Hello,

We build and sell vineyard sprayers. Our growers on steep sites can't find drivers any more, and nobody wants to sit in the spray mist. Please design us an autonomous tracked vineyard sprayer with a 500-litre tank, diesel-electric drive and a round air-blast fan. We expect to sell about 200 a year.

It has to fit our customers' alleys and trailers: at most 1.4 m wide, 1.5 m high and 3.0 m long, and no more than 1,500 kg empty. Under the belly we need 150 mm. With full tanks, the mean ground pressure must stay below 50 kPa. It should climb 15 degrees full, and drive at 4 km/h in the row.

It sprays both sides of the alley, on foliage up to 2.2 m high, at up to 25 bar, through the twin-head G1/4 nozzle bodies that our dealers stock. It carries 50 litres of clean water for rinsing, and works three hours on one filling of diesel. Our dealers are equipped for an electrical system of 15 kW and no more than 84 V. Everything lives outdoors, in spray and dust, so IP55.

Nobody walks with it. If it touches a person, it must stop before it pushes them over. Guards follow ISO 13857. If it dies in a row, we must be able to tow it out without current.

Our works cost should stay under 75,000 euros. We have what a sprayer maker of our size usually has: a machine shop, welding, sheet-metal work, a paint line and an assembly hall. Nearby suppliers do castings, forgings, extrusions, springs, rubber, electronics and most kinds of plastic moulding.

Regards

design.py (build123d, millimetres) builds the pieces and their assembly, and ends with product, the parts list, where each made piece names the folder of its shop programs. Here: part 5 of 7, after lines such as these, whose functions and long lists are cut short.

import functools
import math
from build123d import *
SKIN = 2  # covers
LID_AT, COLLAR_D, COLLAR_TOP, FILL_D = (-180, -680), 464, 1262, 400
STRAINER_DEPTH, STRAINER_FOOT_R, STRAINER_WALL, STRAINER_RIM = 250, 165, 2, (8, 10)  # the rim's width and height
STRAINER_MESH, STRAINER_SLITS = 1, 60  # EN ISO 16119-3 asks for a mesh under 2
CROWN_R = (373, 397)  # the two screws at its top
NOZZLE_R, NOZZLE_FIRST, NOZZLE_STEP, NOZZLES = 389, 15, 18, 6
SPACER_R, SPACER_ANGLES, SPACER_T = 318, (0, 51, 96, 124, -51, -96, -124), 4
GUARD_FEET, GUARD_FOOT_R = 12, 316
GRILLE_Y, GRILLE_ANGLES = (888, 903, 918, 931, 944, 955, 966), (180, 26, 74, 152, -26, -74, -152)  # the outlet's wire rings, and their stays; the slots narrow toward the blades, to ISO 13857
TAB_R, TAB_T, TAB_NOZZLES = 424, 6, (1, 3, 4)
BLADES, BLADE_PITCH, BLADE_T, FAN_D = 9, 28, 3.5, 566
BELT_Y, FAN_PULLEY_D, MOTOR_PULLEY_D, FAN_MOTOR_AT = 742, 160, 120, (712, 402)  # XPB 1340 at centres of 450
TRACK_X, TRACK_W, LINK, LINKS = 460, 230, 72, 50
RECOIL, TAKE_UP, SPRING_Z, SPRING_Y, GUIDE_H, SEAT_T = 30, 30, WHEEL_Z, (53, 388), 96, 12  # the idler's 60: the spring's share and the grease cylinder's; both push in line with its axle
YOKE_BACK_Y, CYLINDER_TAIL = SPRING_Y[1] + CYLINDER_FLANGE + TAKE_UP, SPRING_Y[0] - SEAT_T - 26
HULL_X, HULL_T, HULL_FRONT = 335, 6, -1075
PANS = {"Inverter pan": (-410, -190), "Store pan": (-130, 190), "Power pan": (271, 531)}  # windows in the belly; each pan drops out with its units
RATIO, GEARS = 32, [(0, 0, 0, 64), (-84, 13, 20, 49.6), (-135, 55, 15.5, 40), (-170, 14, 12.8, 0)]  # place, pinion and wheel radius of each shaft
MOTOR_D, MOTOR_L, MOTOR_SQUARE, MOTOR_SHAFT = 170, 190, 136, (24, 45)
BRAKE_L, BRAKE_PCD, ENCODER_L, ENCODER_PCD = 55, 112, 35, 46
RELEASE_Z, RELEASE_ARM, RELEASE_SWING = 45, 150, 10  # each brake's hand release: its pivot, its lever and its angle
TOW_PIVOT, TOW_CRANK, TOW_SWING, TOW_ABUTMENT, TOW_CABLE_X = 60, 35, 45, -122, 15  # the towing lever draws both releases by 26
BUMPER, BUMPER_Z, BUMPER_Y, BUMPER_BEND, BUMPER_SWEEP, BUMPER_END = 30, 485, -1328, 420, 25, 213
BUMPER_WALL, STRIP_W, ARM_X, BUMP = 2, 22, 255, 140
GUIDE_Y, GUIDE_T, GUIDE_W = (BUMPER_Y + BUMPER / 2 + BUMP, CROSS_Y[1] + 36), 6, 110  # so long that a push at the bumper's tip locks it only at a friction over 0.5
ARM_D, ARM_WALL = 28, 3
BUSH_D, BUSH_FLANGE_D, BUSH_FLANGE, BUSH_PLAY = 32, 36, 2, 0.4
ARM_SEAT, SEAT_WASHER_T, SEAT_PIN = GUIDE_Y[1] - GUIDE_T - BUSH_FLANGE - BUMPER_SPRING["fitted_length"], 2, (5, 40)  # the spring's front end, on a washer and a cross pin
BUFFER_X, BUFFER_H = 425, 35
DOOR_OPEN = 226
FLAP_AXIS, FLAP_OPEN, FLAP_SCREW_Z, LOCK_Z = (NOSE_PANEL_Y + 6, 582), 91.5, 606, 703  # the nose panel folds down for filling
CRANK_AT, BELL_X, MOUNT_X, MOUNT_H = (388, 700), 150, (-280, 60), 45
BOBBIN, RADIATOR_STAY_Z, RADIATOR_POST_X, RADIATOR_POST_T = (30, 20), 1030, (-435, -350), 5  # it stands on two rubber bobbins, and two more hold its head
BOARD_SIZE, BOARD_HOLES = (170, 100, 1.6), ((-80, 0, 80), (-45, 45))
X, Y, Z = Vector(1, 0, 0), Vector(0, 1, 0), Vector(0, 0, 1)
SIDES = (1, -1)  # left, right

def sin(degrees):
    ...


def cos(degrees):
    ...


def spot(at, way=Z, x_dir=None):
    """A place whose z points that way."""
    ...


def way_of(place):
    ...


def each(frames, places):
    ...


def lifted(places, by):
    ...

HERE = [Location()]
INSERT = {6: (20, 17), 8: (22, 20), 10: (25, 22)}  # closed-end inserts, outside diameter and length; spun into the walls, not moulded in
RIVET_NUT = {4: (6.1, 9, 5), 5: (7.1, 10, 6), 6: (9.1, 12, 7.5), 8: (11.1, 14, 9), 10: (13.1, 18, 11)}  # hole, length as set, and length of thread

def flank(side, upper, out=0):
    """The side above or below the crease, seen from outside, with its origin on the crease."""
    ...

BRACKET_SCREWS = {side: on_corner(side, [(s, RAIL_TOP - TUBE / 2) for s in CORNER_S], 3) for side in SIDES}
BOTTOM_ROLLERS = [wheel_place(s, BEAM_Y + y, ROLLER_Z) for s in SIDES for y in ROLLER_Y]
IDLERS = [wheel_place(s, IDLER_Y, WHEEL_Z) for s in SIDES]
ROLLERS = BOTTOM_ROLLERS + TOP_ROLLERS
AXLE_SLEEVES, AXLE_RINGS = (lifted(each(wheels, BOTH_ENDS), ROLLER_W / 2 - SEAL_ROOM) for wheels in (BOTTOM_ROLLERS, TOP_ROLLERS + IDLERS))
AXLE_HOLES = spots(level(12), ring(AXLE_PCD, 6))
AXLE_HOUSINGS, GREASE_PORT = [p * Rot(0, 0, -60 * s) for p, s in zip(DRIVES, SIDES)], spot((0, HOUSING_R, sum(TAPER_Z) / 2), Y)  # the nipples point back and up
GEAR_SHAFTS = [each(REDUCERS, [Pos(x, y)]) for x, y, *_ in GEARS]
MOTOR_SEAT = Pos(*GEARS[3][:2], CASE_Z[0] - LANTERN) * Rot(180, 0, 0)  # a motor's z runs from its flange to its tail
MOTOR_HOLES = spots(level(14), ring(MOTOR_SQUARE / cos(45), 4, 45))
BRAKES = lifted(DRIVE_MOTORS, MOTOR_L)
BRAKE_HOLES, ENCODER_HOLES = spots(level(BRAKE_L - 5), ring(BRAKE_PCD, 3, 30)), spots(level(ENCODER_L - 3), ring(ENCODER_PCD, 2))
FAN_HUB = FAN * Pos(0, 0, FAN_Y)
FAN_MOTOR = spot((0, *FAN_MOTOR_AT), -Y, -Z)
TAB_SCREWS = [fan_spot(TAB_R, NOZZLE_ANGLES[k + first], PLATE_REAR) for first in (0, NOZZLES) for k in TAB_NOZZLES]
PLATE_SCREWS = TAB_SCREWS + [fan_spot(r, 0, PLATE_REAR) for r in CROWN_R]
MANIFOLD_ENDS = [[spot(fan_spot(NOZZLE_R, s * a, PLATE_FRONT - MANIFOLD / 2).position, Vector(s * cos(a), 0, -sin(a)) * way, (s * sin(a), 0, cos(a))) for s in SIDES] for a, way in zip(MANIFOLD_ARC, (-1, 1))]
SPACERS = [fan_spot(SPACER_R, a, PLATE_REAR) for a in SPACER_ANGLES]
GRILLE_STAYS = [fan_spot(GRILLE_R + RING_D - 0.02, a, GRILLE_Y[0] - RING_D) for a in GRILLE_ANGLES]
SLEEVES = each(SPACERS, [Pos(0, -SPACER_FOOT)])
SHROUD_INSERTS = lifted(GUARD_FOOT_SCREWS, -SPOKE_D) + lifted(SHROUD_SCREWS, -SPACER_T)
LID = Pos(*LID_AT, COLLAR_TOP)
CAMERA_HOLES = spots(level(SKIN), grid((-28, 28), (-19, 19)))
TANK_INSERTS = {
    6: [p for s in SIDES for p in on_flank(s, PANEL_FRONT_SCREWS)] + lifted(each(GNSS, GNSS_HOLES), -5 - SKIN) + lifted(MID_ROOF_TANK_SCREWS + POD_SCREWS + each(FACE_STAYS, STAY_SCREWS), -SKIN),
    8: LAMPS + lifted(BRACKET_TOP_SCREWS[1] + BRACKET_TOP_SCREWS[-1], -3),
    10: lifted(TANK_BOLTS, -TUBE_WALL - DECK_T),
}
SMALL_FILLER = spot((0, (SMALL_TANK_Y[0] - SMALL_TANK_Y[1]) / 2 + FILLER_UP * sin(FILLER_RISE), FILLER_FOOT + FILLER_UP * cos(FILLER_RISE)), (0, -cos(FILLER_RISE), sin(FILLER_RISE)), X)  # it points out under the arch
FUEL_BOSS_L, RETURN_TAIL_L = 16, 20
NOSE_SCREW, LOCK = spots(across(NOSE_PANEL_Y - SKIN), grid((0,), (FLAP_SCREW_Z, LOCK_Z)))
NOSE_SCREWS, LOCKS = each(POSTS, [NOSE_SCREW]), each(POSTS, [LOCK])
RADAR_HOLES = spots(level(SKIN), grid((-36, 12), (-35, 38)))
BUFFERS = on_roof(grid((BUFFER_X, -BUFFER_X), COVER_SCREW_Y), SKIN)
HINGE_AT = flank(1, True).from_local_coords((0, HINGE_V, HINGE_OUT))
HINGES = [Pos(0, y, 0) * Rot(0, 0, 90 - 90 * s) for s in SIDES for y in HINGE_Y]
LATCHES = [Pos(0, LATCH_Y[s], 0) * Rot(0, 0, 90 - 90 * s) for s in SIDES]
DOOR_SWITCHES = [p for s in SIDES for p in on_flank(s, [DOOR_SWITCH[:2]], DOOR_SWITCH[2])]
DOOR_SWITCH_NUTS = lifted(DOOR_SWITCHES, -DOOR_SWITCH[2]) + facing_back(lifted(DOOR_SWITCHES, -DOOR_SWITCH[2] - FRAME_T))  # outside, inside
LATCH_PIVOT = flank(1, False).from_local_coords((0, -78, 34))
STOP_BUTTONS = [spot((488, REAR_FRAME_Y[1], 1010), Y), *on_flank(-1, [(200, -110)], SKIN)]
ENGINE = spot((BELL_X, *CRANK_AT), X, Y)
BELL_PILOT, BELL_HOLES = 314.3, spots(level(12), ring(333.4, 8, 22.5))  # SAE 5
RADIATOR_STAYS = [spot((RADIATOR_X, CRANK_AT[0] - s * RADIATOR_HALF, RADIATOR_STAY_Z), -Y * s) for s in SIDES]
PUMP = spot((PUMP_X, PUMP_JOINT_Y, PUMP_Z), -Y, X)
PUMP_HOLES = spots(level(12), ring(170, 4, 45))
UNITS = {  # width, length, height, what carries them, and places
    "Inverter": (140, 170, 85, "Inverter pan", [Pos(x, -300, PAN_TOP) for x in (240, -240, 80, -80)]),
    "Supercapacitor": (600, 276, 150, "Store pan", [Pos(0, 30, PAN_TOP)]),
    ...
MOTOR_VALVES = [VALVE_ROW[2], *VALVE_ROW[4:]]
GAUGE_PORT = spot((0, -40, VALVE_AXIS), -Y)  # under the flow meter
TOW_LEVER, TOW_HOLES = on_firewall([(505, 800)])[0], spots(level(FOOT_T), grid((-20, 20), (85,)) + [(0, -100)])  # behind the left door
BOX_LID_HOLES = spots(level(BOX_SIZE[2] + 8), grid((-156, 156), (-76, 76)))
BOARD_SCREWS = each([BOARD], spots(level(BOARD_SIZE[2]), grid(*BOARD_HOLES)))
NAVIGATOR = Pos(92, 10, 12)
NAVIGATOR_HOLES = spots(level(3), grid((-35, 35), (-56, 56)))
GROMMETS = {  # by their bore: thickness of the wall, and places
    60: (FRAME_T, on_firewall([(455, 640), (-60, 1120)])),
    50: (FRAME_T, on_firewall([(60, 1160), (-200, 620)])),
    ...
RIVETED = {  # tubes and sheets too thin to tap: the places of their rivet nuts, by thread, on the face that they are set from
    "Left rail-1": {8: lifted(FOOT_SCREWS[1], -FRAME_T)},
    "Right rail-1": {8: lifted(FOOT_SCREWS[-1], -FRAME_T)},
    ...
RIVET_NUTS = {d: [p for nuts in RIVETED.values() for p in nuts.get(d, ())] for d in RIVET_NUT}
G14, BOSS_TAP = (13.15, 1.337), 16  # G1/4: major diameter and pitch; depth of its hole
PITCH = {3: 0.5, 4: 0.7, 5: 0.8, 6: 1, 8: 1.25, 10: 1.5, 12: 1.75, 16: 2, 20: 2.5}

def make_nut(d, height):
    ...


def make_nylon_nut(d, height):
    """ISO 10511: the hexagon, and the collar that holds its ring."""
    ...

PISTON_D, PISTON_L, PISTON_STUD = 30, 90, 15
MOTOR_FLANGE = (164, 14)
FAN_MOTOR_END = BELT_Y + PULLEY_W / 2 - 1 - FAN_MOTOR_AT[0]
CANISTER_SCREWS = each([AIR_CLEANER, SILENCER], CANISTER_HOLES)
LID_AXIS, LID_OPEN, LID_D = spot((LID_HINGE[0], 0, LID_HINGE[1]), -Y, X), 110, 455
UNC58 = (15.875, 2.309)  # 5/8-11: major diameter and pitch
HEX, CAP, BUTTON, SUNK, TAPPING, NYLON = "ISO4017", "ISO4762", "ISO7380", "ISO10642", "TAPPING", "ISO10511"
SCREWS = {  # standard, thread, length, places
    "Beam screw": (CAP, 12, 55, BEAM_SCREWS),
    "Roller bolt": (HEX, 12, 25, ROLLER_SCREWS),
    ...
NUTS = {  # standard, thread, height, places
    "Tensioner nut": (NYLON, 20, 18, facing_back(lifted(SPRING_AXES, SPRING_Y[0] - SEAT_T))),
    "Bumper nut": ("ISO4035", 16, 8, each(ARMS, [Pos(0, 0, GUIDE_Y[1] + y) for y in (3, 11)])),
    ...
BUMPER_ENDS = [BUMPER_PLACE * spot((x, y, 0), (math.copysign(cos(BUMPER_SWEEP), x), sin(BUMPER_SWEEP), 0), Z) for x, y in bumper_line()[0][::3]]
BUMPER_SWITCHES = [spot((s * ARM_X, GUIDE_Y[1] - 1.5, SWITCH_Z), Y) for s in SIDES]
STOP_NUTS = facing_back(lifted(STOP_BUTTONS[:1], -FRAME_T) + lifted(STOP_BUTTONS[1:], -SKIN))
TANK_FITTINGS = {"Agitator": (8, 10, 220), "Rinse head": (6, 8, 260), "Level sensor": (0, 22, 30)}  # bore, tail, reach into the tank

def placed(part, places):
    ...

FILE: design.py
def nuts(name):
    standard, d, height, places = NUTS[name]
    return placed((make_nylon_nut if standard == NYLON else make_nut)(d, height), places)


# ---------------------------------------------------------------- pieces

STEEL, SHEET, STAINLESS, ALUMINIUM, PE = "mild steel S235", "steel DC01", "stainless steel 304", "aluminium 6061-T6", "HDPE"
BLACK, WHITE, GREY, DARK, ZINC = "#1d1e20 paint", "#ecebe6 paint", "#8f9aa1 paint", "#44484d paint", "zinc steel"
RING_NAMES = [f"Guard ring {letter}" for letter in "ABCDEFGHIJKL"]
MADE = [  # material, finish, pieces
    (STEEL, BLACK, ["Belly", *PANS, "Battery tray", "Left hull side", "Right hull side", "Hull end", "Bulkhead", "Beam pad", "Nose bar", "Left rail", "Right rail", "Corner rail", "Front bar", "Rear bar", "Crush tube", "Tank bearer", "Engine bearer", "Tow post", "Deck", "Motor guard", "Nose panel", "Nose post", "Left corner bracket", "Right corner bracket", "Tank strap", "Pump base", "Fan motor plate", "Motor slide", "Jack lug", "Mudguard", "Radiator post"]),
    ("structural steel S355", BLACK, ["Blower mount", "Bumper guide", "Nose lug", "Axle doubler"]),
    ("structural steel S355", "#2b2a28 paint", ["Yoke back"]),
    (STEEL, "#2b2a28 paint", ["Track beam", "Beam wall", "Beam rib", "Nut plate", "Roller post", "Sprocket hood", "Yoke guide", "Spring seat", "Roller strap", "Yoke cheek", "Yoke strip", "Idler hub", "Axle housing"]),
    (STEEL, DARK, ["Bumper", "Bumper cap", "Bumper arm", "Bumper stud"]),
    (STEEL, ZINC, ["Bumper flag", "Hub washer", "Shaft washer", "Spacer", "Grille ring", "Grille stay", "Axle sleeve", "Axle ring"]),
    ("steel C45", "#2b2a28 paint", ["Roller"]),
    ("alloy steel 42CrMo4", "#2b2a28 paint", ["Sprocket hub"]),
    ("steel C45", ZINC, ["Roller axle", "Short axle", "Fan shaft"]),
    ("alloy steel 42CrMo4", "blackened steel", ["Drive shaft"]),
    ("wear steel 450 HB", "#2b2a28 paint", ["Sprocket", "Idler"]),
    ("spring steel", ZINC, ["Recoil spring", "Bumper spring"]),
    (SHEET, WHITE, ["Left side panel", "Right side panel", "Mid roof", "Roof spine", "Air scoop"]),
    (SHEET, GREY, ["Firewall", "Rear frame", "Roof", "Left lower panel", "Right lower panel", "Left door", "Right door"]),
    (SHEET, DARK, ["Sensor panel", "Panel stay"]),
    (SHEET, BLACK, ["Sensor pod", "Belt guard", "Slot cover"]),
    (STAINLESS, "stainless steel", ["Guard spoke", *RING_NAMES, "Guard disc", "Manifold", "Manifold cap", "Manifold tab", "Nozzle boss"]),
    (ALUMINIUM, "aluminium", ["Fan bearing housing", "Fan hub", "Fan pulley", "Motor pulley"]),
    ("aluminium 5052-H32", "aluminium", ["Rating plate"]),
    (PE, "#ecebe6 plastic", ["Spray tank", "Rinse tank"]),
    (PE, "black plastic", ["Fuel tank", "Conduit"]),
    (PE, "#9fb0b8 plastic", ["Shroud"]),
    (PE, "#efe6d2 plastic", ["Back plate"]),
    ("PA6-GF30", "#55575a plastic", ["Fan blade"]),
    ("FR4", "green plastic", ["Control board"]),
]


def thread(male, d, places, length, start=0, pitch=None):
    """Threads that run down from start under each place."""
    return [{"male": male, "d": d, "pitch": pitch or PITCH[d], "from": list((p * Pos(0, 0, -start)).position), "to": list((p * Pos(0, 0, -start - length)).position)} for p in places]


def bought(name, finish, material, grams, threads=()):
    return {"bought": name, "finish": finish, "material": material, "grams": grams, **({"threads": list(threads)} if threads else {})}


REDUCER = "parallel-shaft helical reducer 32:1, 1100 N m, hollow shaft 35, oil-filled"
TRACK_MOTOR = "permanent-magnet motor 72 V 5 kW 3000 rpm, 16 N m, peak 35 N m, IP67, with winding sensor"
FAN_DRIVE = "permanent-magnet motor 72 V 6 kW 3000 rpm, 19 N m, peak 38 N m, IP67"
BRAKE = "spring-applied brake 12 V 30 W 32 N m, IP66, with hand release for a Bowden cable"
TOWING_LEVER = "ratchet hand lever for two Bowden cables, with two-channel safety switch 12 V, IP67"
SPRAY_PUMP = "piston diaphragm pump 60 l/min 25 bar 540 rpm, with damper and relief valve"
PUMP_DRIVE = "gear motor 72 V 3 kW 540 rpm, 53 N m, peak 100 N m, IP65"
FILLER = "hinged tank lid 455 with bayonet handle and breather"
NOZZLE = "twin-head nozzle body G1/4 with sealing ring, anti-drip valve and two tips"
HEADLAMP, LIDAR_UNIT, BEACON_UNIT = "LED headlamp 12 V 10 W, stud M8", "lidar 360 degrees 12 V 7 W", "LED beacon lamp 12 V 5 W"
HINGE, LATCH = "butt hinge 60, stainless", "toggle latch with loop and keeper, stainless"
TENSIONER = "grease actuator for tensioning a track, piston 30, stroke 40, with check valve"
TAPER_BEARING = "taper roller bearing 32008"
WHEEL_BEARING, FLAP_HINGE = "double-row ball bearing 4205-2RS C3, 25 x 52 x 18", "flap hinge 30, stainless"
BOUGHT = {
    "Track": bought("rubber track 230 x 72 x 50 with steel cords and links", "#3a3836 rubber", "rubber", 55000),
    "Inner ring": bought(WHEEL_BEARING, "steel", "bearing steel 100Cr6", 55),
    "Outer ring": bought(WHEEL_BEARING, "steel", "bearing steel 100Cr6", 105),
    "Wheel seal": bought("cassette seal 32 x 52 x 7 NBR, with three dirt lips", "black rubber", "rubber NBR", 28),
    "Fan inner ring": {"bought": "BEARING 6205"},
    "Fan outer ring": {"bought": "BEARING 6205"},
    "Bearing spring": bought("wave spring washer for a 52 bearing seat, 100 N at 1.5", "steel", "spring steel", 3),
    **{f"{name} bush": bought(f"flanged polymer bush {ARM_D} x {BUSH_D} x 8, self-lubricating, with wiper lip", "#55575a plastic", "acetal (POM)", 3) for name in ("Front", "Rear")},
    "Seat washer": bought("support washer DIN 988 S 28 x 40 x 2, stainless", "stainless steel", STAINLESS, 10),
    "Seat pin": bought("spring pin ISO 8752 5 x 40, stainless", "stainless steel", STAINLESS, 4),
    "Guide washer": {"bought": "ISO7089 M8"},
    "Tank bush": bought("flanged rubber bush 10.5 x 22 x 12 with steel sleeve and face washer", "black rubber", "rubber EPDM", 14),
    "Flap hinge": bought(FLAP_HINGE, "stainless steel", STAINLESS, 45),
    "Flap leaf": bought(FLAP_HINGE, "stainless steel", STAINLESS, 45, thread(False, 6, [NOSE_SCREW], 6, SKIN)),
    "Lock stud": bought("quarter-turn wing stud 6, stainless, with a flat", "stainless steel", STAINLESS, 8),
    "Lock tongue": bought("tongue 18 for a quarter-turn stud 6", "stainless steel", STAINLESS, 7),
    "Lock spring": {"bought": "DIN137 M6"},
    "Grease cylinder": bought(TENSIONER, BLACK, "steel", 2700, thread(True, 20, HERE, 45, -CYLINDER_TAIL - 45)),
    "Grease piston": bought(TENSIONER, "chrome", "steel", 520, thread(True, 16, HERE, PISTON_STUD, -YOKE_BACK_Y - PISTON_STUD)),
    "Reducer key": bought("parallel key DIN 6885 A 10 x 8 x 100", "steel", "steel", 61),
    "Hub key": bought("parallel key DIN 6885 A 12 x 8 x 63", "steel", "steel", 45),
    "Pulley key": bought("parallel key DIN 6885 A 6 x 6 x 22", "steel", "steel", 6),
    "Fan key": bought("parallel key DIN 6885 A 6 x 6 x 40", "steel", "steel", 11),
    "Bearing cone": bought(TAPER_BEARING, "steel", "bearing steel 100Cr6", 175),
    "Bearing cup": bought(TAPER_BEARING, "steel", "bearing steel 100Cr6", 95),
    "Lock nut": bought("self-locking shaft nut KM8, M40 x 1.5", "steel", "steel", 85, thread(False, 40, HERE, 9, -9, 1.5)),
    "Shaft seal": bought("cassette seal 50 x 68 x 10 NBR, with three dirt lips that let grease out", "black rubber", "rubber NBR", 50),
    "Grease nipple": bought("grease nipple DIN 71412 A M6", ZINC, "steel", 3, thread(True, 6, HERE, 5.5)),
    "Reducer case": bought(REDUCER, "#8d9194 paint", "cast iron", 19000, thread(False, 10, AXLE_HOLES, 14, 12 + HULL_T) + thread(False, 10, each([MOTOR_SEAT], MOTOR_HOLES), MOTOR_FLANGE[1], MOTOR_FLANGE[1])),
    "Reducer output": bought(REDUCER, "steel", "steel", 4200),
    "Reducer slow shaft": bought(REDUCER, "steel", "steel", 1800),
    "Reducer fast shaft": bought(REDUCER, "steel", "steel", 1000),
    "Reducer input": bought(REDUCER, "steel", "steel", 320),
    "Track motor stator": bought(TRACK_MOTOR, BLACK, "aluminium", 14000, thread(False, 6, lifted(BRAKE_HOLES, MOTOR_L), 14, BRAKE_L - 5)),
    "Track motor rotor": bought(TRACK_MOTOR, "steel", "steel", 7000),
    "Brake": bought(BRAKE, BLACK, "steel", 3300, thread(False, 4, lifted(ENCODER_HOLES, BRAKE_L), 12, ENCODER_L - 3)),
    "Brake disc": bought(BRAKE, "steel", "steel", 300),
    "Brake release": bought(BRAKE, ZINC, "steel", 290),
    "Towing bracket": bought(TOWING_LEVER, ZINC, "steel", 900),
    "Towing lever": bought(TOWING_LEVER, "#d22b1f paint", "steel", 400),
    "Encoder": bought("magnetic encoder 5 V 1024 lines, bearingless, IP67", "black plastic", "aluminium", 150),
    "Inverter": bought("motor inverter 48 to 96 V, 200 A peak, CAN, with safe torque off and brake output, IP67", "aluminium", "aluminium", 3200),
    "Supercapacitor": bought("supercapacitor pack 83.7 V 110 F, IP67, with fuse, isolating contactor, balancing and discharge", "#3b4754 paint", "aluminium", 30000),
    "Battery": bought("starter battery 12 V 50 Ah, lead-acid, size L1, with foot clamp", "black plastic", "PP", 13000),
    "Master switch": bought("battery master switch 12 V 300 A, IP67, with fuses and earth bar", "black plastic", "PA6-GF30", 700),
    "Safety relay": bought("safety relay 12 V, IP65, two channels, eight monitored inputs, latching, with three force-guided contacts 10 A", "#e8c21a plastic", "PA6-GF30", 600),
    "Relay box": bought("fuse and relay box 12 V, IP67, with start and glow relays 70 A, run relay 30 A and eight fuses", "black plastic", "PA6-GF30", 650),
    "Power box": bought("sealed power box 84 V 250 A, IP67, with controlled rectifier, precharge, contactor, chopper 80 A, fuses and insulation monitor", "#8d9194 paint", "aluminium", 8000),
    "Converter": bought("DC converter 84 V to 13.8 V 50 A, potted, IP67", "aluminium", "aluminium", 1800),
    "Braking resistor": bought("water-cooled braking resistor 1.2 ohm 5.5 kW, IP67, with thermal switch", "aluminium", "aluminium", 3600),
    "Engine": bought("diesel engine 33 kW, three cylinders, water-cooled, SAE 5, with starter, glow plugs, stop solenoid, fuel filter, lift pump, and a CAN controller with governor and oil pressure, coolant and speed senders", "#4a5560 paint", "cast iron", 150000, thread(False, 10, each([ENGINE], BELL_HOLES), 20, 12) + thread(False, 8, CANISTER_SCREWS, 16, 6)),
    "Engine mount": bought("rubber mount 50 x 45, studs M10", "black rubber", "rubber NR", 190, thread(True, 10, HERE, 22) + thread(True, 10, HERE, 22, -MOUNT_H - 22)),
    "Generator": bought("permanent-magnet generator 15 kW 54 V, IP65, SAE 5", "aluminium", "aluminium", 42000),
    "Radiator": bought("radiator with fan cowl", BLACK, "aluminium", 9000, thread(False, 8, RADIATOR_STAYS, 20)),
    "Radiator mount": bought("rubber bobbin 30 x 20, stud and tapped end M8", "black rubber", "rubber NR", 45, thread(True, 8, HERE, 16) + thread(False, 8, HERE, 12, -BOBBIN[1])),
    "Air cleaner": bought("air cleaner with steel housing and bracket", BLACK, "steel", 2000),
    "Silencer": bought("exhaust silencer with spark arrester, rain drain and tail pipe", "blackened steel", "steel", 4500),
    "Rain collar": bought("storm collar 110 for a pipe 38, with clamp band, stainless", "blackened steel", STAINLESS, 90),
    "Pump": bought(SPRAY_PUMP, "#b3261e paint", "aluminium", 12000),
    "Pump crank": bought(SPRAY_PUMP, "steel", "steel", 1400),
    "Pump motor": bought(PUMP_DRIVE, "#8d9194 paint", "aluminium", 22000, thread(False, 10, PUMP_HOLES, 14, 12)),
    "Pump motor shaft": bought(PUMP_DRIVE, "steel", "steel", 2300),
    "Motor valve": bought("motorised sprayer valve 12 V 6 W, 40 bar, flanged, shut without power", "black plastic", "PA6-GF30", 750),
    "Regulator": bought("proportional pressure regulator 12 V 6 W, 2 to 25 bar, flanged, open without power", "black plastic", "PA6-GF30", 850),
    "Selector": bought("motorised three-way valve 12 V 6 W, flanged, with spring return", "black plastic", "PA6-GF30", 750),
    "Line filter": bought("line filter 50 mesh, 40 bar, flanged", "black plastic", "PA6-GF30", 450),
    "Flow meter": bought("flow meter 12 V, 5 to 100 l/min, flanged", "black plastic", "PA6-GF30", 400, thread(False, G14[0], [GAUGE_PORT], 14, 0, G14[1])),
    "Pressure sensor": bought("pressure sensor 12 V, 0 to 40 bar, G1/4 with sealing ring", "stainless steel", STAINLESS, 80, thread(True, G14[0], HERE, 12, 0, G14[1])),
    "Drain valve": bought("flanged ball valve 3/4 with hose tail 19", "black plastic", "PP", 110),
    "Control box": bought("die-cast enclosure 330 x 170 x 78 IP66 with ears and cable glands", "#8d9194 paint", "aluminium", 1400, thread(False, 3, BOARD_SCREWS, 8, BOARD_SIZE[2]) + thread(False, 3, each([NAVIGATOR], NAVIGATOR_HOLES), 8, 3) + thread(False, 4, BOX_LID_HOLES, 12, 8)),
    "Control box lid": bought("lid with gasket for enclosure 330 x 170", "#8d9194 paint", "aluminium", 570),
    "Navigator": bought("navigation computer 12 V 15 W with RTK receiver, inertial unit and radio", "black paint", "aluminium", 450),
    "Filler neck": bought("spin-weld filler neck 40 with sealed bayonet cap and pressure-vacuum valve", "black plastic", PE, 60),
    "Water filler": bought("spin-weld hose coupling 40 with check valve", "#2d62b0 plastic", PE, 35),
    "Rinse vent": bought("spin-weld breather and overflow 32, opens at 10 mbar", "black plastic", PE, 20),
    "Water tail": bought("spin-weld elbow 32 with hose tail 25", "black plastic", PE, 45),
    "Return tail": bought("spin-weld return fitting with standpipe and hose tail 8", "black plastic", PE, 19),

    "Fuel tail": bought("spin-weld boss with brass thread G1/4", "black plastic", PE, 18, thread(False, G14[0], HERE, 13, -FUEL_BOSS_L, G14[1])),
    "Fuel cock": bought("solenoid fuel cock 12 V 8 W, IP67, shut without power, G1/4 with sealing ring and barbed tail 8", "brass", "brass", 380, thread(True, G14[0], HERE, 11, 0, G14[1])),
    "Tank pad": bought("rubber bar 30 x 30 x 200, self-adhesive", "black rubber", "rubber EPDM", 210),
    "Cable clip": bought("rubber-lined cable clip 5", "stainless steel", STAINLESS, 6),
    **{f"Insert M{d}": bought(f"closed-end spin-weld insert M{d} x {length}, brass thread in a polyethylene sleeve", "white plastic", PE, round(outside ** 2 * length / 1300 + d ** 2 / 10), thread(False, d, HERE, length - 1.5)) for d, (outside, length) in INSERT.items()},
    "Tank outlet": bought("spin-weld tank outlet 32 with hose tails 25 and 19", "black plastic", PE, 65),
    "Agitator": bought("spin-weld venturi agitator 32", "black plastic", PE, 160),
    "Rinse head": bought("spin-weld rinse lance 32", "black plastic", PE, 200),
    "Level sensor": bought("level sensor 12 V, 0 to 1 m, in a spin-weld boss 32", "black plastic", PE, 90),
    "Lid pin": bought("knurled hinge pin 8 x 120, stainless", "stainless steel", STAINLESS, 48),
    "Lid ring": bought("neck ring 455 with gasket, for a hinged tank lid", "#232427 plastic", "PP", 300),
    "Filler strainer": bought(f"basket strainer {FILL_D} x {STRAINER_DEPTH} for a tank lid {LID_D}, mesh {STRAINER_MESH} mm", "#232427 plastic", "PP", 780),
    "Filler lid": bought(FILLER, "#232427 plastic", "PP", 600),
    "Lid handle": bought(FILLER, "#e2452f plastic", "PP", 130),
    "Headlamp": bought(HEADLAMP, "black paint", "aluminium", 380, thread(True, 8, HERE, 12)),
    "Headlamp lens": bought(HEADLAMP, "#ffffff plastic", "PC", 40),
    "Lidar": bought(LIDAR_UNIT, DARK, "aluminium", 235),
    "Lidar dome": bought(LIDAR_UNIT, "#3b6f9e plastic", "PC", 30),
    "Camera": bought("camera 12 V 2 W IP67", "black plastic", "aluminium", 180, thread(False, 4, CAMERA_HOLES, 10, SKIN)),
    "Radar": bought("millimetre-wave radar 12 V 3 W", "#d9d9d4 plastic", "PBT-GF30", 220, thread(False, 4, RADAR_HOLES, 10, SKIN)),
    "Roof leaf": bought(HINGE, "stainless steel", STAINLESS, 50),
    "Door leaf": bought(HINGE, "stainless steel", STAINLESS, 50),
    "Latch": bought(LATCH, "stainless steel", STAINLESS, 260),
    "Latch grip": bought(LATCH, "black plastic", "PVC", 40),
    "Latch loop": bought(LATCH, "stainless steel", STAINLESS, 95),
    "Keeper": bought("latch keeper, stainless", "stainless steel", STAINLESS, 60),
    "Door buffer": bought(f"rubber buffer 36 x {BUFFER_H}, stud M5", "black rubber", "rubber NR", 40, thread(True, 5, HERE, 12)),
    "Beacon": bought(BEACON_UNIT, "black plastic", "ABS", 110),
    "Beacon lens": bought(BEACON_UNIT, "#f5402a plastic", "PC", 100),
    "Antenna foot": bought("antenna mount 5/8-11", "black paint", "aluminium", 70, thread(True, UNC58[0], HERE, 14, -34, UNC58[1])),
    "Satellite antenna": bought("GNSS survey antenna 5 V, 5/8-11", "white plastic", "ASA", 400, thread(False, UNC58[0], HERE, 18, -38, UNC58[1])),
    "Whip antenna": bought("whip antenna 2.4 GHz, stud M6", "black plastic", "ABS", 20, thread(True, 6, HERE, 8)),
    "Light bar": bought("LED status lamp 12 V 3 W", "#ffffff plastic", "PC", 80),
    "Stop button": bought("emergency stop button 22, two NC contacts 12 V 2 A", "#d22b1f plastic", "PA6", 60, thread(True, 22, HERE, 14, 0, 1)),
    "Stop button nut": bought("ring nut M22 x 1", "black plastic", "PA6", 3, thread(False, 22, HERE, 6, -6, 1)),
    "Safety edge": bought("safety contact edge 30 x 22, monitored through 8.2 kilohm, self-adhesive", "#35373a rubber", "rubber EPDM", 600),
    "Bumper switch": bought("inductive safety switch M12 12 V, two outputs", "chrome", "brass", 25, thread(True, 12, HERE, 45, 0, 1)),
    "Switch nut": bought("lock nut M12 x 1, 17 across flats", "chrome", "brass", 4, thread(False, 12, HERE, 4, -4, 1)),
    "Spacer sleeve": bought("spacer sleeve 12 x 8.4 x 38, stainless", "stainless steel", STAINLESS, 17),
    "Manifold sleeve": bought("spacer sleeve 12 x 6.4 x 37.5, stainless", "stainless steel", STAINLESS, 24),
    "Manifold washer": bought("large washer ISO 7093, 6.4 x 18 x 1.6, stainless", "stainless steel", STAINLESS, 2.8),
    **{f"Rivet nut M{d}": bought(f"knurled thin-head rivet nut M{d}", ZINC, "steel", round((hole ** 2 - d ** 2) * length / 165, 1), thread(False, d, HERE, threaded, length - threaded)) for d, (hole, length, threaded) in RIVET_NUT.items()},
    **{f"Grommet {bore}": bought(f"open grommet, bore {bore}, for a wall of {wall}", "black rubber", "rubber EPDM", round(bore / 6)) for bore, (wall, _) in GROMMETS.items()},
    "Fan belt": bought("cogged V-belt XPB 1340", "black rubber", "rubber CR", 270),
    "Fan motor stator": bought(FAN_DRIVE, BLACK, "aluminium", 15000, thread(False, 10, MOTOR_HOLES, MOTOR_FLANGE[1])),
    "Fan motor rotor": bought(FAN_DRIVE, "steel", "steel", 7000, thread(False, 8, [spot((0, 0, -FAN_MOTOR_END), -Z)], 19)),
    "Manifold inlet": bought("weld-on elbow with hose tail 10, stainless", "stainless steel", STAINLESS, 25),
    "Nozzle body": bought(NOZZLE, "brass", "brass", 260, thread(True, G14[0], HERE, 11, 0, G14[1])),
    "Red tip": bought(NOZZLE, "#e0404a plastic", "acetal (POM)", 2),
    "Yellow tip": bought(NOZZLE, "#f0d010 plastic", "acetal (POM)", 2),
    **{name: {"bought": f"{standard} {'M' * (standard != TAPPING)}{d}x{length}"} for name, (standard, d, length, _) in SCREWS.items()},
    **{name: {"bought": f"{standard} M{d}"} for name, (standard, d, *_) in NUTS.items()},
}

# ---------------------------------------------------------------- bodies, joins and joints

SIDE_NAMES = ("left", "right")
UP, DOWN, FRONT, REAR = [0, 0, 1], [0, 0, -1], [0, -1, 0], [0, 1, 0]
GEAR_BODIES, GEAR_PARTS = ("sprocket", "slow gear", "fast gear", "rotor"), ("Reducer output", "Reducer slow shaft", "Reducer fast shaft", "Reducer input")


def batch(name, size, k=0):
    """The k-th batch of so many copies."""
    return [f"{name}-{size * k + n + 1}" for n in range(size)]


def one(k, *names):
    """The k-th copy of each piece."""
    return [f"{name}-{k + 1}" for name in names]


def joined(how, firsts, seconds):
    return [[a, b, how] for a in firsts for b in seconds]


def paired(how, firsts, seconds):
    return [[a, b, how] for a, b in zip(firsts, seconds)]


def hinge(name, at, axis, on="frame", **more):
    return {"name": name, "type": "hinge", "on": on, "moves": name, "at": list(at), "axis": list(axis), **more}


def wheel_numbers(k):
    """Which of all rollers and idlers run in the k-th track: five bottom rollers, the top roller, the idler."""
    return [*range(5 * k, 5 * k + 5), 10 + k, 12 + k]


def axle_of(n):
    return f"Roller axle-{n + 1}" if n < 10 else f"Short axle-{n - 9}"


def hub_of(n):
    return f"Roller-{n + 1}" if n < 12 else f"Idler hub-{n - 11}"


def rivet_numbers(host, d):
    hosts = [name for name, nuts in RIVETED.items() for _ in nuts.get(d, ())]
    return [n for n, name in enumerate(hosts) if name == host]


def rivet_nuts(host):
    return [f"Rivet nut M{d}-{n + 1}" for d in RIVETED[host] for n in rivet_numbers(host, d)]


BODIES, JOINS, JOINTS, STOPS, COUPLES, SPRINGS, DRIVEN = {"frame": []}, [], [], [], [], [], []

RIM = ["Corner rail-1", "Left rail-1", "Rear bar-1", "Right rail-1", "Corner rail-2", "Front bar-1"]
HULL_SIDES, BEARERS = one(0, "Left hull side", "Right hull side"), batch("Tank bearer", 3) + batch("Engine bearer", 2)
JOINS += paired("weld", RIM, RIM[1:] + RIM[:1]) + joined("weld", BEARERS, one(0, "Left rail", "Right rail") + HULL_SIDES)
JOINS += joined("weld", HULL_SIDES + ["Belly-1"], batch("Bulkhead", 2) + ["Hull end-1"]) + joined("weld", ["Fan motor plate-1"], HULL_SIDES) + joined("weld", ["Belly-1"], HULL_SIDES + ["Nose bar-1"])
JOINS += joined("weld", ["Rear bar-1"], HULL_SIDES + batch("Crush tube", 2)) + joined("weld", ["Tow post-1"], one(0, "Nose lug", "Nose bar")) + joined("weld", ["Nose bar-1"], HULL_SIDES)
JOINS += paired("weld", batch("Axle doubler", 2), HULL_SIDES) + joined("weld", batch("Axle doubler", 2), ["Belly-1", *BEARERS[:2]]) + [["Jack lug-1", "Fan motor plate-1", "weld"], ["Rating plate-1", "Front bar-1", "glue"]]
JOINS += joined("weld", ["Battery tray-1"], ["Engine bearer-2", "Right rail-1", "Rear bar-1"]) + paired("weld", batch("Radiator post", 2), batch("Engine bearer", 2))
JOINS += paired("weld", batch("Mudguard", 2), HULL_SIDES) + paired("weld", batch("Mudguard", 2), one(0, "Left rail", "Right rail"))

for k, (side, name) in enumerate(zip(SIDES, SIDE_NAMES)):
    beam, track, sprocket = one(k, "Track beam", "Track", "Sprocket")
    JOINS += joined("weld", [HULL_SIDES[k]], batch("Beam pad", 2, k))
    JOINS += joined("weld", one(k, "Beam wall"), [beam] + batch("Nut plate", 2, k))
    JOINS += joined("weld", batch("Beam rib", 4, k), one(k, "Beam wall") + [beam])
    JOINS += joined("press", one(k, "Bumper guide"), one(k, "Front bush", "Rear bush")) + [[*one(k, "Bumper stud", "Bumper arm"), "weld"], [*one(k, "Seat pin", "Bumper arm"), "press"]]
    JOINS += joined("weld", [beam], batch("Roller post", 2, k) + one(k, "Sprocket hood", "Yoke guide", "Spring seat")) + [[*one(k, "Spring seat", "Yoke guide"), "weld"]]
    JOINS += joined("press", one(k, "Axle housing"), batch("Bearing cup", 2, k) + one(k, "Shaft seal")) + joined("press", one(k, "Drive shaft"), one(2 * k + 1, "Bearing cone"))

    BODIES[f"{name} sprocket"] = one(k, "Sprocket", "Sprocket hub", "Hub washer", "Hub bolt", "Drive shaft", "Reducer key", "Lock nut", "Reducer output") + batch("Hub key", 2, k) + batch("Bearing cone", 2, k) + batch("Wheel bolt", 6, k)
    BODIES[f"{name} slow gear"], BODIES[f"{name} fast gear"] = one(k, "Reducer slow shaft"), one(k, "Reducer fast shaft")
    BODIES[f"{name} rotor"] = one(k, "Reducer input", "Track motor rotor", "Brake disc")
    JOINTS += [hinge(f"{name} {body}", shafts[k].position, X) for body, shafts in zip(GEAR_BODIES, GEAR_SHAFTS)]
    COUPLES += [{"follows": f"{name} {GEAR_BODIES[n + 1]}", "drive": f"{name} {GEAR_BODIES[n]}", "ratio": -GEARS[n][3] / GEARS[n + 1][2], "between": one(k, GEAR_PARTS[n + 1], GEAR_PARTS[n]), "unit": True} for n in range(3)]
    DRIVEN.append({"joint": f"{name} sprocket", "by": one(k, "Track motor stator", "Track motor rotor"), "rated": 480, "peak": 1050, "speed": 3000 * 6 / RATIO, "brake": True})

    release = f"{name} brake release"
    BODIES[release] = one(k, "Brake release")
    JOINTS.append(hinge(release, (BRAKES[k] * Pos(0, 0, RELEASE_Z)).position, DOWN, range=[0, RELEASE_SWING]))
    COUPLES.append({"follows": release, "drive": "towing lever", "ratio": RELEASE_SWING / TOW_SWING, "cable": True})

    recoil, tensioner, seat = f"{name} recoil", f"{name} tensioner", [side * TRACK_X, SPRING_Y[1], SPRING_Z]
    BODIES[recoil] = one(k, "Grease cylinder", "Tensioner nut")
    BODIES[tensioner] = one(k, "Yoke back", "Grease piston") + batch("Yoke cheek", 2, k) + batch("Yoke strip", 2, k) + [axle_of(12 + k)] + batch("Axle ring", 2, 2 + k) + batch("Inner ring", 2, 12 + k) + batch("Fork bolt", 2, 2 + k)
    JOINTS.append({"name": recoil, "type": "slide", "on": "frame", "moves": recoil, "at": seat, "axis": REAR, "range": [-RECOIL, 0]})
    JOINTS.append({"name": tensioner, "type": "slide", "on": recoil, "moves": tensioner, "at": seat, "axis": REAR, "range": [-TAKE_UP, 0], "holds_by": one(k, "Grease piston", "Grease cylinder")})
    STOPS += [{"joint": recoil, "at": 0, "between": one(k, "Tensioner nut", "Spring seat")}, {"joint": recoil, "at": -RECOIL, "between": one(k, "Grease cylinder", "Spring seat")}]
    STOPS += [{"joint": tensioner, "at": 0, "between": one(k, "Idler", "Track")}, {"joint": tensioner, "at": -TAKE_UP, "between": one(k, "Yoke back", "Grease cylinder")}]  # a new track is taut with 10 of the stroke to spare
    JOINS += joined("weld", one(k, "Yoke back"), batch("Yoke cheek", 2, k)) + paired("weld", batch("Yoke strip", 2, k), batch("Yoke cheek", 2, k))
    SPRINGS.append({"copy": f"Recoil spring-{k + 1}", "from": ["frame", [side * TRACK_X, SPRING_Y[0], SPRING_Z]], "to": [recoil, seat]})

    for n, wheel in zip(wheel_numbers(k), [f"{name} roller {i + 1}" for i in range(5)] + [f"{name} top roller", f"{name} idler"]):
        idler = one(k, "Idler") + batch("Wheel bolt", 6, 2 + k) if n >= 12 else []
        BODIES[wheel] = idler + [hub_of(n)] + batch("Outer ring", 2, n) + batch("Wheel seal", 2, n)
        JOINTS.append(hinge(wheel, (ROLLERS + IDLERS)[n].position, X, tensioner if idler else "frame"))
        JOINS += joined("press", [hub_of(n)], batch("Outer ring", 2, n) + batch("Wheel seal", 2, n))
        COUPLES.append({"follows": wheel, "drive": f"{name} sprocket", "between": [BODIES[wheel][0], sprocket], "belt": track})

    door, loop = f"{name} door", f"{name} latch"
    BODIES[door] = [f"{name.title()} door-1", *one(k, "Keeper"), *batch("Door leaf", 2, k), *batch("Door screw", 6, k)]
    BODIES[door] += rivet_nuts(BODIES[door][0])
    BODIES[loop] = one(k, "Latch loop")
    JOINTS.append(hinge(loop, (LATCHES[k] * Pos(LATCH_PIVOT)).position, Y * side, range=[0, 150], holds_by=one(k, "Latch loop", "Latch")))
    JOINTS.append(hinge(door, (HINGES[2 * k] * Pos(HINGE_AT)).position, -Y * side, range=[0, DOOR_OPEN], after={loop: 150}, holds_by="hand"))
    STOPS.append({"joint": door, "at": DOOR_OPEN, "between": [BODIES[door][0], f"Door buffer-{2 * k + 1}"]})

    JOINS += joined("weld", one(k, "Manifold"), one(k, "Manifold cap", "Manifold inlet") + batch("Manifold tab", len(TAB_NOZZLES), k) + batch("Nozzle boss", NOZZLES, k))
    JOINS += [[*one(k, "Tank pad", "Tank strap"), "glue"], [*one(k, "Lock stud", "Lock tongue"), "press"]]
    BODIES[f"{name} lock"] = one(k, "Lock stud", "Lock tongue")
    SPRINGS.append({"copy": f"Bumper spring-{k + 1}", "from": ["frame", [side * ARM_X, GUIDE_Y[1] - GUIDE_T - BUSH_FLANGE, BUMPER_Z]], "to": ["bumper", [side * ARM_X, ARM_SEAT, BUMPER_Z]]})

TANK_M8 = len(TANK_INSERTS[8])
BODIES["fan"] = one(0, "Fan shaft", "Fan pulley", "Pulley key", "Fan key") + [copy for name, count in (("Fan hub", 2), ("Shaft washer", 2), ("Shaft screw", 2), ("Fan blade", BLADES), ("Blade screw", BLADES), ("Blade nut", BLADES)) for copy in batch(name, count)] + batch("Fan inner ring", 2) + batch("Axle sleeve", 2, len(BOTTOM_ROLLERS))
BODIES["fan rotor"] = one(0, "Fan motor rotor", "Motor pulley") + one(2, "Shaft washer", "Shaft screw")
BODIES["pump"] = one(0, "Pump crank", "Pump motor shaft")
BODIES["bumper"] = one(0, "Bumper", "Safety edge") + [copy for k in (0, 1) for copy in one(k, "Bumper cap", "Bumper arm", "Bumper stud", "Seat washer", "Seat pin", "Bumper flag")] + batch("Bumper nut", 4)
BODIES["lid"] = one(0, "Filler lid", "Lid handle")
BODIES["towing lever"] = ["Towing lever-1"]
BODIES["nose flap"] = one(0, "Nose panel", "Radar") + batch("Sensor screw", 4, 1) + batch("Flap leaf", 2) + batch("Nose screw", 2) + batch("Lock spring", 2)
JOINTS += [
    hinge("fan", FAN_HUB.position, Y),
    hinge("fan rotor", FAN_MOTOR.position, Y),
    hinge("pump", PUMP.position, Y),
    hinge("towing lever", (TOW_LEVER * Pos(0, 0, TOW_PIVOT)).position, -X, range=[0, TOW_SWING], holds_by=one(0, "Towing lever", "Towing bracket")),
    hinge("lid", (LID * LID_AXIS).position, -Y, range=[0, LID_OPEN], holds_by="hand"),
    hinge("nose flap", (0, *FLAP_AXIS), X, range=[0, FLAP_OPEN], after={f"{name} lock": 90 for name in SIDE_NAMES}, holds_by="hand"),
    *[hinge(f"{name} lock", LOCKS[k].position, Y, "nose flap", holds_by=one(k, "Lock spring", "Lock stud")) for k, name in enumerate(SIDE_NAMES)],
    {"name": "bumper", "type": "slide", "on": "frame", "moves": "bumper", "at": [0, GUIDE_Y[0], BUMPER_Z], "axis": REAR, "range": [0, BUMP]},
]
STOPS += [
    {"joint": "lid", "at": LID_OPEN, "between": one(0, "Filler lid", "Lid ring")},
    *[{"joint": "towing lever", "at": at, "between": one(0, "Towing lever", "Towing bracket")} for at in (0, TOW_SWING)],
    {"joint": "bumper", "at": 0, "between": one(0, "Bumper flag", "Bumper guide")},
    {"joint": "bumper", "at": BUMP, "between": one(0, "Bumper", "Bumper guide")},
    {"joint": "nose flap", "at": FLAP_OPEN, "between": one(0, "Nose panel", "Guide bolt")},
]
COUPLES.append({"follows": "fan rotor", "drive": "fan", "between": one(0, "Motor pulley", "Fan pulley"), "belt": "Fan belt-1"})
DRIVEN += [
    {"joint": "fan", "by": one(0, "Fan motor stator", "Fan motor rotor"), "rated": 24, "peak": 48, "speed": 3000 * 6 * MOTOR_PULLEY_D / FAN_PULLEY_D},
    {"joint": "pump", "by": one(0, "Pump motor", "Pump motor shaft"), "rated": 53, "peak": 100, "speed": 540 * 6},
]
JOINS += joined("weld", ["Bumper-1"], batch("Bumper arm", 2) + batch("Bumper cap", 2)) + [["Safety edge-1", "Bumper-1", "glue"], ["Lid pin-1", "Lid ring-1", "press"], ["Filler strainer-1", "Lid ring-1", "rests"], ["Rain collar-1", "Silencer-1", "clamp"]]
JOINS += joined("press", ["Fan shaft-1"], batch("Fan inner ring", 2)) + [["Fan bearing housing-1", "Fan outer ring-1", "press"]]
JOINS += joined("weld", ["Rinse tank-1"], one(0, "Water filler", "Water tail", "Rinse vent")) + joined("weld", ["Fuel tank-1"], one(0, "Filler neck", "Fuel tail", "Return tail") + ["Level sensor-2"])
JOINS += joined("weld", batch("Guard spoke", GUARD_FEET), one(0, *RING_NAMES, "Guard disc"))
JOINS += joined("weld", batch("Grille ring", len(GRILLE_Y)), batch("Spacer", len(SPACERS)) + batch("Grille stay", len(GRILLE_STAYS)))
JOINS += joined("weld", ["Spray tank-1"], one(0, *TANK_FITTINGS, "Tank outlet", "Conduit"))
JOINS += joined("weld", [copy for d, places in TANK_INSERTS.items() for copy in batch(f"Insert M{d}", len(places))], ["Spray tank-1"])
JOINS += joined("weld", batch("Insert M8", TANK_M8 + len(SHROUD_INSERTS))[TANK_M8:], ["Shroud-1"])
JOINS += [[host, nut, "crimp"] for host in RIVETED for nut in rivet_nuts(host)]

# ---------------------------------------------------------------- order of assembly


def put(copies, way=None, travel=300):
    return [{"put": copies} if way is None else {"put": copies, "from": [round(v, 6) for v in way], "travel": travel}]


def led(copies, *moves):
    """Copies that come in by several straight moves, listed from their place outward."""
    return [{"put": copies, "path": [list(move) for move in moves]}]


def in_turn(copies, way, travel=300):
    return [step for copy in copies for step in put([copy], way, travel)]


def group(name, steps, way, travel=300):
    return [{"group": name, "steps": steps}, *put([f"@{name}"], way, travel)]


def along_axes(name, places, travel, numbers=None):
    """Copies that come in along their own axes, those that are parallel in one step."""
    steps = {}
    for n in range(len(places)) if numbers is None else numbers:
        steps.setdefault(tuple(round(v, 6) + 0 for v in way_of(places[n])), []).append(f"{name}-{n + 1}")
    return [step for way, copies in steps.items() for step in put(copies, way, travel)]


def fasten(name, size=None, k=0, first=0):
    """Drives in all of these screws or nuts, or the k-th batch of them."""
    _, _, length, places = SCREWS.get(name) or NUTS[name]
    return along_axes(name, places, length + 15, size and range(first + size * k, first + size * (k + 1)))


def set_nuts(*hosts):
    return [step for host in hosts for d in RIVETED[host] for step in along_axes(f"Rivet nut M{d}", RIVET_NUTS[d], 22, rivet_numbers(host, d))]


def riveted(sheet):
    """A sheet, and its rivet nuts."""
    return put([sheet]) + set_nuts(sheet)


def grommets(*bores, numbers=None):
    return [step for bore in bores for step in along_axes(f"Grommet {bore}", GROMMETS[bore][1], 15, numbers)]


def wheel_steps(n):
    way = way_of((ROLLERS + IDLERS)[n])
    near, far = batch("Axle sleeve", 2, n) if n < 10 else batch("Axle ring", 2, n - 10)
    steps = put([hub_of(n)]) + put(one(2 * n, "Inner ring", "Outer ring"), way, 40) + put([axle_of(n)], -way, 180) + put(one(2 * n + 1, "Inner ring", "Outer ring"), -way, 70)
    return steps + put([near], way, 60) + put([far], -way, 60) + put(one(2 * n, "Wheel seal"), way, 40) + put(one(2 * n + 1, "Wheel seal"), -way, 40)


def undercarriage_steps(k):
    out, (*bottom, top, idler) = X * SIDES[k], wheel_numbers(k)
    steps = put(one(k, "Track beam")) + put(one(k, "Beam wall"), DOWN) + put(batch("Nut plate", 2, k), DOWN) + put(batch("Beam rib", 4, k), DOWN) + put(batch("Roller post", 2, k) + one(k, "Sprocket hood", "Spring seat"), UP) + put(one(k, "Yoke guide"), UP)
    for n in bottom:
        steps += group(f"roller {n + 1}", wheel_steps(n), DOWN)
    steps += put(batch("Roller strap", 2, k), out, 30) + fasten("Roller bolt", 10, k) + group(f"roller {top + 1}", wheel_steps(top), UP) + fasten("Fork bolt", 2, k)
    wheel = wheel_steps(idler) + put(one(k, "Idler"), out, 120) + fasten("Wheel bolt", 6, 2 + k)
    yoke = put(one(k, "Yoke back")) + put(batch("Yoke cheek", 2, k), REAR) + put(one(2 * k, "Yoke strip"), X, 20) + put(one(2 * k + 1, "Yoke strip"), -X, 20)
    yoke += put(one(k, "Grease cylinder", "Grease piston"), FRONT, 170) + group(f"idler {k + 1}", wheel, REAR) + fasten("Fork bolt", 2, 2 + k)
    steps += put(one(k, "Recoil spring"), REAR, 430) + group(f"yoke {k + 1}", yoke, REAR, 480) + led(one(k, "Tensioner nut"), Y * -36, Z * 30, out * 200)  # a jack squeezes the spring until the nut goes on
    return group(f"undercarriage {k + 1}", steps, out) + led(batch("Beam screw", 8, k), out * -70, Y * 35, Z * 500)


def drive_steps(k):
    out = X * SIDES[k]
    motor = put(one(k, "Reducer case", *GEAR_PARTS)) + put(one(k, "Track motor stator", "Track motor rotor"), -out, 80) + fasten("Motor screw", 4, k)
    motor += put(one(k, "Brake", "Brake disc", "Brake release"), -out, 80) + fasten("Brake screw", 3, k) + put(one(k, "Encoder"), -out, 30) + fasten("Encoder screw", 2, k)
    axle = put(one(k, "Axle housing")) + put(one(2 * k + 1, "Bearing cone", "Bearing cup"), out, 60) + put(one(k, "Shaft seal"), out, 30) + put(one(k, "Drive shaft"), out, 260)
    axle += put(one(2 * k, "Bearing cone", "Bearing cup"), -out, 160) + put(one(k, "Lock nut"), -out, 140) + put([*one(k, "Reducer key"), *one(2 * k, "Hub key")], Y * SIDES[k], 20) + put(one(2 * k + 1, "Hub key"), -Y * SIDES[k], 20)
    steps = [{"group": f"gear motor {k + 1}", "steps": motor}, *led([f"@gear motor {k + 1}"], Z * 110, Y * -700)]
    return steps + group(f"axle {k + 1}", axle, out) + fasten("Axle screw", 6, k) + along_axes("Grease nipple", each(AXLE_HOUSINGS, [GREASE_PORT]), 30, [k])


def track_steps(k):
    out = X * SIDES[k]
    steps = put(one(k, "Sprocket hub"), out, 90) + put(one(k, "Sprocket"), out, 80) + fasten("Wheel bolt", 6, k)
    return steps + put(one(k, "Hub washer"), out, 30) + fasten("Hub bolt", 1, k) + [{"put": one(k, "Track"), "in_place": "wound"}]  # the endless track is levered on with the idler drawn in


def frame_steps():
    steps = put(["Belly-1"]) + put(HULL_SIDES, UP, 400) + put(batch("Bulkhead", 2) + batch("Axle doubler", 2) + one(0, "Hull end", "Fan motor plate"), UP, 400) + put(["Jack lug-1"], UP, 30)
    steps += put(["Nose bar-1"], FRONT) + put(["Tow post-1"], UP, 30) + put(["Nose lug-1"], FRONT, 60)
    steps += put(batch("Beam pad", 2), X, 50) + put(batch("Beam pad", 2, 1), -X, 50) + put(BEARERS, UP) + in_turn(RIM[1:] + RIM[:1], UP)
    steps += put(batch("Crush tube", 2), REAR, 60) + put(["Battery tray-1"] + batch("Radiator post", 2), UP, 60) + put(["Mudguard-1"], X) + put(["Mudguard-2"], -X)
    steps += put(["Rating plate-1"], FRONT, 30) + put(["Drain valve-1"], REAR, 60) + fasten("Drain screw")
    return steps + set_nuts(*(host for host in [*RIM, *BEARERS, "Nose bar-1"] if host in RIVETED)) + grommets(44) + fasten("Earth bolt") + put(["Cable clip-1"], DOWN, 30) + fasten("Clip screw")


def machinery_steps():
    motor = put(one(0, "Fan motor stator", "Fan motor rotor")) + put(["Motor slide-1"], REAR, 60) + fasten("Fan motor bolt") + put(["Motor pulley-1"], REAR, 60) + put(["Shaft washer-3"], REAR, 20) + fasten("Shaft screw", 1, 2)
    steps = [{"group": "fan motor", "steps": motor}, *led(["@fan motor"], Y * -244, Z * 600)]
    steps += put(batch("Slide bolt", 4), REAR, 130) + fasten("Jack screw")
    first = 0
    for pan in PANS:
        units = [copy for name, (*_, on, places) in UNITS.items() if on == pan for copy in batch(name, len(places))]
        steps += group(pan.lower(), put([f"{pan}-1"]) + put(units, UP) + fasten("Unit screw", 4 * len(units), first=first), DOWN)
        first += 4 * len(units)
    steps += fasten("Pan screw")
    engine = put(["Engine-1"]) + put(["Generator-1"], X, 60) + fasten("Generator screw") + put(["Air cleaner-1"], FRONT, 60) + put(["Silencer-1"], REAR, 60) + fasten("Canister bolt")
    steps += put(batch("Engine mount", 4), UP, 50) + group("engine", engine, UP)
    steps += led(batch("Mount nut", 4)[::2], Z * 20, Y * -500) + led(batch("Mount nut", 4)[1::2], Z * 20, Y * 500)
    radiator = put(["Radiator-1"]) + put(["Radiator mount-3"], FRONT, 30) + put(["Radiator mount-4"], REAR, 30)
    steps += put(batch("Radiator mount", 2), UP, 30) + group("radiator", radiator, -X, 200) + fasten("Radiator bolt")
    steps += led(["Battery-1"], Z * 40, X * -400) + fasten("Unit screw", 4, first=first)
    pump = put(one(0, "Pump motor", "Pump motor shaft")) + put(one(0, "Pump", "Pump crank"), FRONT, 80) + fasten("Pump bolt")
    return steps + put(["Pump base-1"], UP) + fasten("Pump base screw") + group("pump", pump, UP) + fasten("Pump foot screw")


def firewall_steps():
    box = put(["Control box-1"]) + put(one(0, "Control board", "Navigator"), REAR, 100) + fasten("Board screw") + put(["Control box lid-1"], REAR, 30) + fasten("Box lid screw")
    wall = riveted("Firewall-1") + grommets(60, 50) + group("controls", box, REAR, 200) + fasten("Box screw") + in_turn(batch("Motor valve", len(MOTOR_VALVES)) + batch("Line filter", 2) + one(0, "Regulator", "Selector", "Flow meter", "Master switch", "Safety relay", "Relay box"), REAR, 200)
    wall += put(one(0, "Towing bracket", "Towing lever"), REAR, 200) + fasten("Valve screw") + led(["Pressure sensor-1"], Z * -20, Y * 200)
    wall += along_axes("Bumper switch", BUMPER_SWITCHES + DOOR_SWITCHES, 60, range(2, 4)) + along_axes("Switch nut", BUMPER_SWITCHES + DOOR_SWITCH_NUTS, 45, range(2, 6))  # the doors' switches
    rear = riveted("Rear frame-1") + put(["Stop button-1"], REAR, 60) + put(["Stop button nut-1"], FRONT, 60)
    steps = group("firewall", wall, FRONT, 1300) + group("rear frame", rear, REAR)
    for k, side in enumerate(SIDES):
        bolts = batch("Foot bolt", 3, k)
        steps += led(bolts[:2], Z * 26, Y * 110, X * side * 200) + led(bolts[2:], Z * 20, Y * -60, X * side * 200)
    return steps


def tank_steps():
    steps = bumper_steps() + set_nuts("Deck-1") + grommets(24)
    rinse = put(["Rinse tank-1"]) + put(["Water filler-1"], way_of(SMALL_FILLER), 30) + put(["Water tail-1"], DOWN, 30) + put(["Rinse vent-1"], UP, 30)
    fuel = put(["Fuel tank-1"]) + put(["Filler neck-1"], way_of(SMALL_FILLER), 30) + put(["Fuel tail-1"], DOWN, 30) + put(["Return tail-1"], DOWN) + put(["Fuel cock-1"], DOWN, 30) + put(["Level sensor-2"], FRONT, 60)
    steps += group("rinse tank", rinse, UP, 700) + group("fuel tank", fuel, UP, 700)
    steps += [step for k in (0, 1) for step in put(one(k, "Flap hinge", "Flap leaf"), UP, 100)] + fasten("Flap screw")
    steps += put(batch("Tank strap", 2) + batch("Nose post", 2), UP, 700) + fasten("Strap screw") + fasten("Post screw") + put(batch("Tank pad", 2), UP, 30)
    tank = put(["Spray tank-1"]) + [step for d, places in TANK_INSERTS.items() for step in along_axes(f"Insert M{d}", places, 30)] + put(one(0, *TANK_FITTINGS), REAR) + put(["Conduit-1"], DOWN, 200) + put(["Tank outlet-1"], DOWN, 30)
    tank += put(["Lid ring-1"], UP, 60) + fasten("Lid screw") + put(["Filler strainer-1"], UP) + put(one(0, "Filler lid", "Lid handle"), X + Z, 80) + put(["Lid pin-1"], FRONT, 150)
    pod = riveted("Sensor pod-1") + grommets(10, numbers=[2]) + put(["Camera-1"], REAR, 200) + fasten("Sensor screw", 4, 0)
    tank += [step for stay in batch("Panel stay", 2) for step in group(stay.lower(), riveted(stay), FRONT)] + group("pod", pod, FRONT) + fasten("Pod screw")
    tank += group("face", put(["Sensor panel-1"]) + fasten("Trim screw") + fasten("Trim nut"), FRONT) + fasten("Face screw")
    tank += put(one(0, "Lidar", "Lidar dome"), UP, 100) + fasten("Lidar screw") + [step for k in (0, 1) for step in put(one(k, "Headlamp", "Headlamp lens"), FRONT)]
    steps += group("tank", tank, UP, 800) + [step for name in ("Tank bush", "Tank bolt") for k, side in enumerate(SIDES) for step in led(batch(name, 3, k), Z * -90, X * side * 200)]
    steps += [step for s, name in zip(SIDES, ("Left", "Right")) for step in put([f"{name} corner bracket-1"], way_of(BRACKET_SCREWS[s][0]), 60)] + fasten("Corner bolt")
    flap = put(["Nose panel-1"]) + put(["Radar-1"], REAR, 30) + fasten("Sensor screw", 4, 1)
    steps += led(batch("Lock tongue", 2), Z * 15, Y * -100) + group("nose", flap, FRONT) + fasten("Nose screw")
    return steps + put(batch("Lock spring", 2), FRONT, 20) + put(batch("Lock stud", 2), FRONT, 30)  # the studs are pressed into their tongues with the flap folded down


def bumper_steps():
    """The guides are slid on to the arms aside, and so find their places on the frame; the deck then closes the hull over their rear screws."""
    bar = put(["Bumper-1"]) + put(batch("Bumper arm", 2), REAR, 30) + put(batch("Bumper stud", 2), REAR, 30) + along_axes("Bumper cap", BUMPER_ENDS, 20) + put(["Safety edge-1"], FRONT, 60)
    for k in (0, 1):
        guide = put(one(k, "Bumper guide")) + led(one(k, "Front bush"), Y * 20, Z * -70) + led(one(k, "Rear bush"), Y * -20, Z * -70)
        guide += in_turn(one(k, "Bumper spring", "Seat washer"), DOWN, 60) + put(one(k, "Bumper switch"), REAR, 70) + led(one(k, "Switch nut"), Y * -55, Z * -70)
        bar += group(f"guide {k + 1}", guide, REAR, 720) + put(one(k, "Seat pin"), DOWN, 60)
    bar += put(batch("Bumper flag", 2), REAR, 40) + put(batch("Bumper nut", 4)[::2], REAR, 40) + put(batch("Bumper nut", 4)[1::2], REAR, 40)
    steps = [{"group": "bumper", "steps": bar}, *led(["@bumper"], Z * -20, Y * -950)]
    for copies in (batch("Guide washer", 4, 1), batch("Guide screw", 4)):
        steps += led(copies, Z * -100, Y * 75, Z * 400)
    steps += put(["Deck-1"], UP, 700) + fasten("Guide bolt")
    for copies in (batch("Guide washer", 4), batch("Guide nut", 4)):
        steps += led(copies, Z * -85, Y * -500)
    return steps + put(["Motor guard-1"], FRONT) + fasten("Guard bolt")


def blower_steps():
    plate = put(["Back plate-1"]) + put(batch("Spacer sleeve", len(SLEEVES)) + batch("Manifold sleeve", len(PLATE_SCREWS)), REAR, 60)
    washers, tabs = batch("Manifold washer", len(PLATE_SCREWS)), len(TAB_SCREWS)
    for k in (0, 1):
        pipe = put(one(k, "Manifold")) + put(batch("Nozzle boss", NOZZLES, k) + batch("Manifold tab", len(TAB_NOZZLES), k), REAR, 30)
        pipe += put(one(k, "Manifold cap"), way_of(MANIFOLD_ENDS[0][k]), 30) + put(one(k, "Manifold inlet"), way_of(MANIFOLD_ENDS[1][k]), 30)
        plate += group(f"manifold {k + 1}", pipe, FRONT, 80)
    plate += put(washers[:tabs], REAR, 20) + fasten("Manifold screw", tabs) + [step for n in range(2 * NOZZLES) for step in put(one(n, "Nozzle body", "Red tip", "Yellow tip"), REAR, 100)]
    rotor = put(["Fan hub-2"]) + put(batch("Fan blade", BLADES), REAR, 60) + put(["Fan hub-1"], REAR, 60) + fasten("Blade screw") + fasten("Blade nut")
    outward = [(f"Grille stay-{n + 1}", a) for n, a in enumerate(GRILLE_ANGLES)][1:] + [(f"Spacer-{n + 1}", a) for n, a in enumerate(SPACER_ANGLES)]
    grille = put(["Grille stay-1"]) + put(batch("Grille ring", len(GRILLE_Y)), UP, 60) + [step for copy, a in outward for step in put([copy], Vector(sin(a), 0, cos(a)), 60)]
    shroud = put(["Shroud-1"]) + along_axes("Insert M8", TANK_INSERTS[8] + SHROUD_INSERTS, 30, range(TANK_M8, TANK_M8 + len(SHROUD_INSERTS))) + group("grille", grille, FRONT, 30) + fasten("Shroud bolt")
    guard = put(["Guard disc-1"]) + put(batch("Guard spoke", GUARD_FEET), FRONT, 60) + put(one(0, *RING_NAMES), REAR, 60)
    steps = put(["Blower mount-1"]) + put(["Fan bearing housing-1"], REAR, 100) + fasten("Housing screw") + put(one(0, "Fan inner ring", "Fan outer ring"), FRONT, 40)
    steps += put(["Fan shaft-1"], REAR, 350) + put(["Bearing spring-1"], REAR, 120) + put(one(1, "Fan inner ring", "Fan outer ring"), REAR, 120)
    steps += put([f"Axle sleeve-{len(AXLE_SLEEVES) + 1}"], FRONT, 70) + put([f"Axle sleeve-{len(AXLE_SLEEVES) + 2}"], REAR, 90) + put(one(0, "Pulley key", "Fan key"), UP, 20)
    steps += put(["Fan pulley-1"], FRONT, 60) + put(["Shaft washer-1"], FRONT, 20) + group("back plate", plate, REAR, 350) + group("rotor", rotor, REAR, 100) + put(["Shaft washer-2"], REAR, 20) + fasten("Shaft screw", 2)
    steps += put(washers[tabs:], REAR, 20) + fasten("Manifold screw", len(CROWN_R), first=tabs)
    steps += group("shroud", shroud, REAR) + fasten("Spacer bolt") + [step for n, a in enumerate(SPACER_ANGLES) for step in led(one(n, "Spacer nut"), Y * 82, Vector(sin(a), 0, cos(a)) * 250)]
    steps += group("guard", guard, REAR, 150) + fasten("Fan guard screw")
    steps = group("blower", steps, REAR) + fasten("Blower bolt") + fasten("Blower foot bolt") + led(batch("Blower nut", 4), Y * -75, Z * 900)
    steps += [{"put": ["Fan belt-1"], "in_place": "wound"}]  # the endless belt is laid on with the motor raised in its slots
    steps += put(["Slot cover-1"], REAR, 30) + fasten("Slot cover screw")
    return steps + led(["Belt guard-1"], Y * -116, X * 215, Z * 700) + led(batch("Belt guard screw", 4)[:2], Y * -135, X * 100, Z * 800) + led(batch("Belt guard screw", 4)[2:], Y * -135, X * 330, Z * 800)

def cover_steps():
    steps = group("mid roof", riveted("Mid roof-1"), UP, 100) + group("roof", riveted("Roof-1"), UP, 100) + grommets(40) + grommets(10, numbers=[0, 1]) + put(["Rain collar-1"], UP, 80)
    steps += put(["Left side panel-1"], X, 100) + put(["Right side panel-1"], -X, 100) + fasten("Panel screw")
    steps += group("left panel", riveted("Left lower panel-1"), X, 100) + group("right panel", riveted("Right lower panel-1") + along_axes("Stop button", STOP_BUTTONS, 60, [1]) + along_axes("Stop button nut", STOP_NUTS, 60, [1]), -X, 100) + fasten("Cover screw")
    spine = put(["Roof spine-1"]) + put(["Whip antenna-1"], UP, 30) + fasten("Whip nut") + put(one(0, "Beacon", "Beacon lens"), UP, 30) + fasten("Beacon screw") + fasten("Beacon nut")
    steps += group("spine", spine, UP, 100) + put(["Air scoop-1"] + batch("Antenna foot", 2), UP, 100) + fasten("Spine screw") + fasten("Antenna screw") + put(batch("Satellite antenna", 2), UP, 60)
    steps += along_axes("Door buffer", BUFFERS, 30) + put(["Light bar-1"], X, 30) + fasten("Light bar screw")
    for k, side in enumerate(SIDES):
        out = flank(side, True).z_dir
        steps += group(f"door {k + 1}", riveted(f"{SIDE_NAMES[k].title()} door-1"), out, 100) + [step for n in (2 * k, 2 * k + 1) for step in put(one(n, "Roof leaf", "Door leaf"), X * side + Z, 60)]
        steps += put(one(k, "Keeper"), out, 30) + fasten("Door screw", 6, k) + put(one(k, "Latch", "Latch grip", "Latch loop"), out, 60)
    return steps + fasten("Roof leaf screw") + fasten("Latch screw")
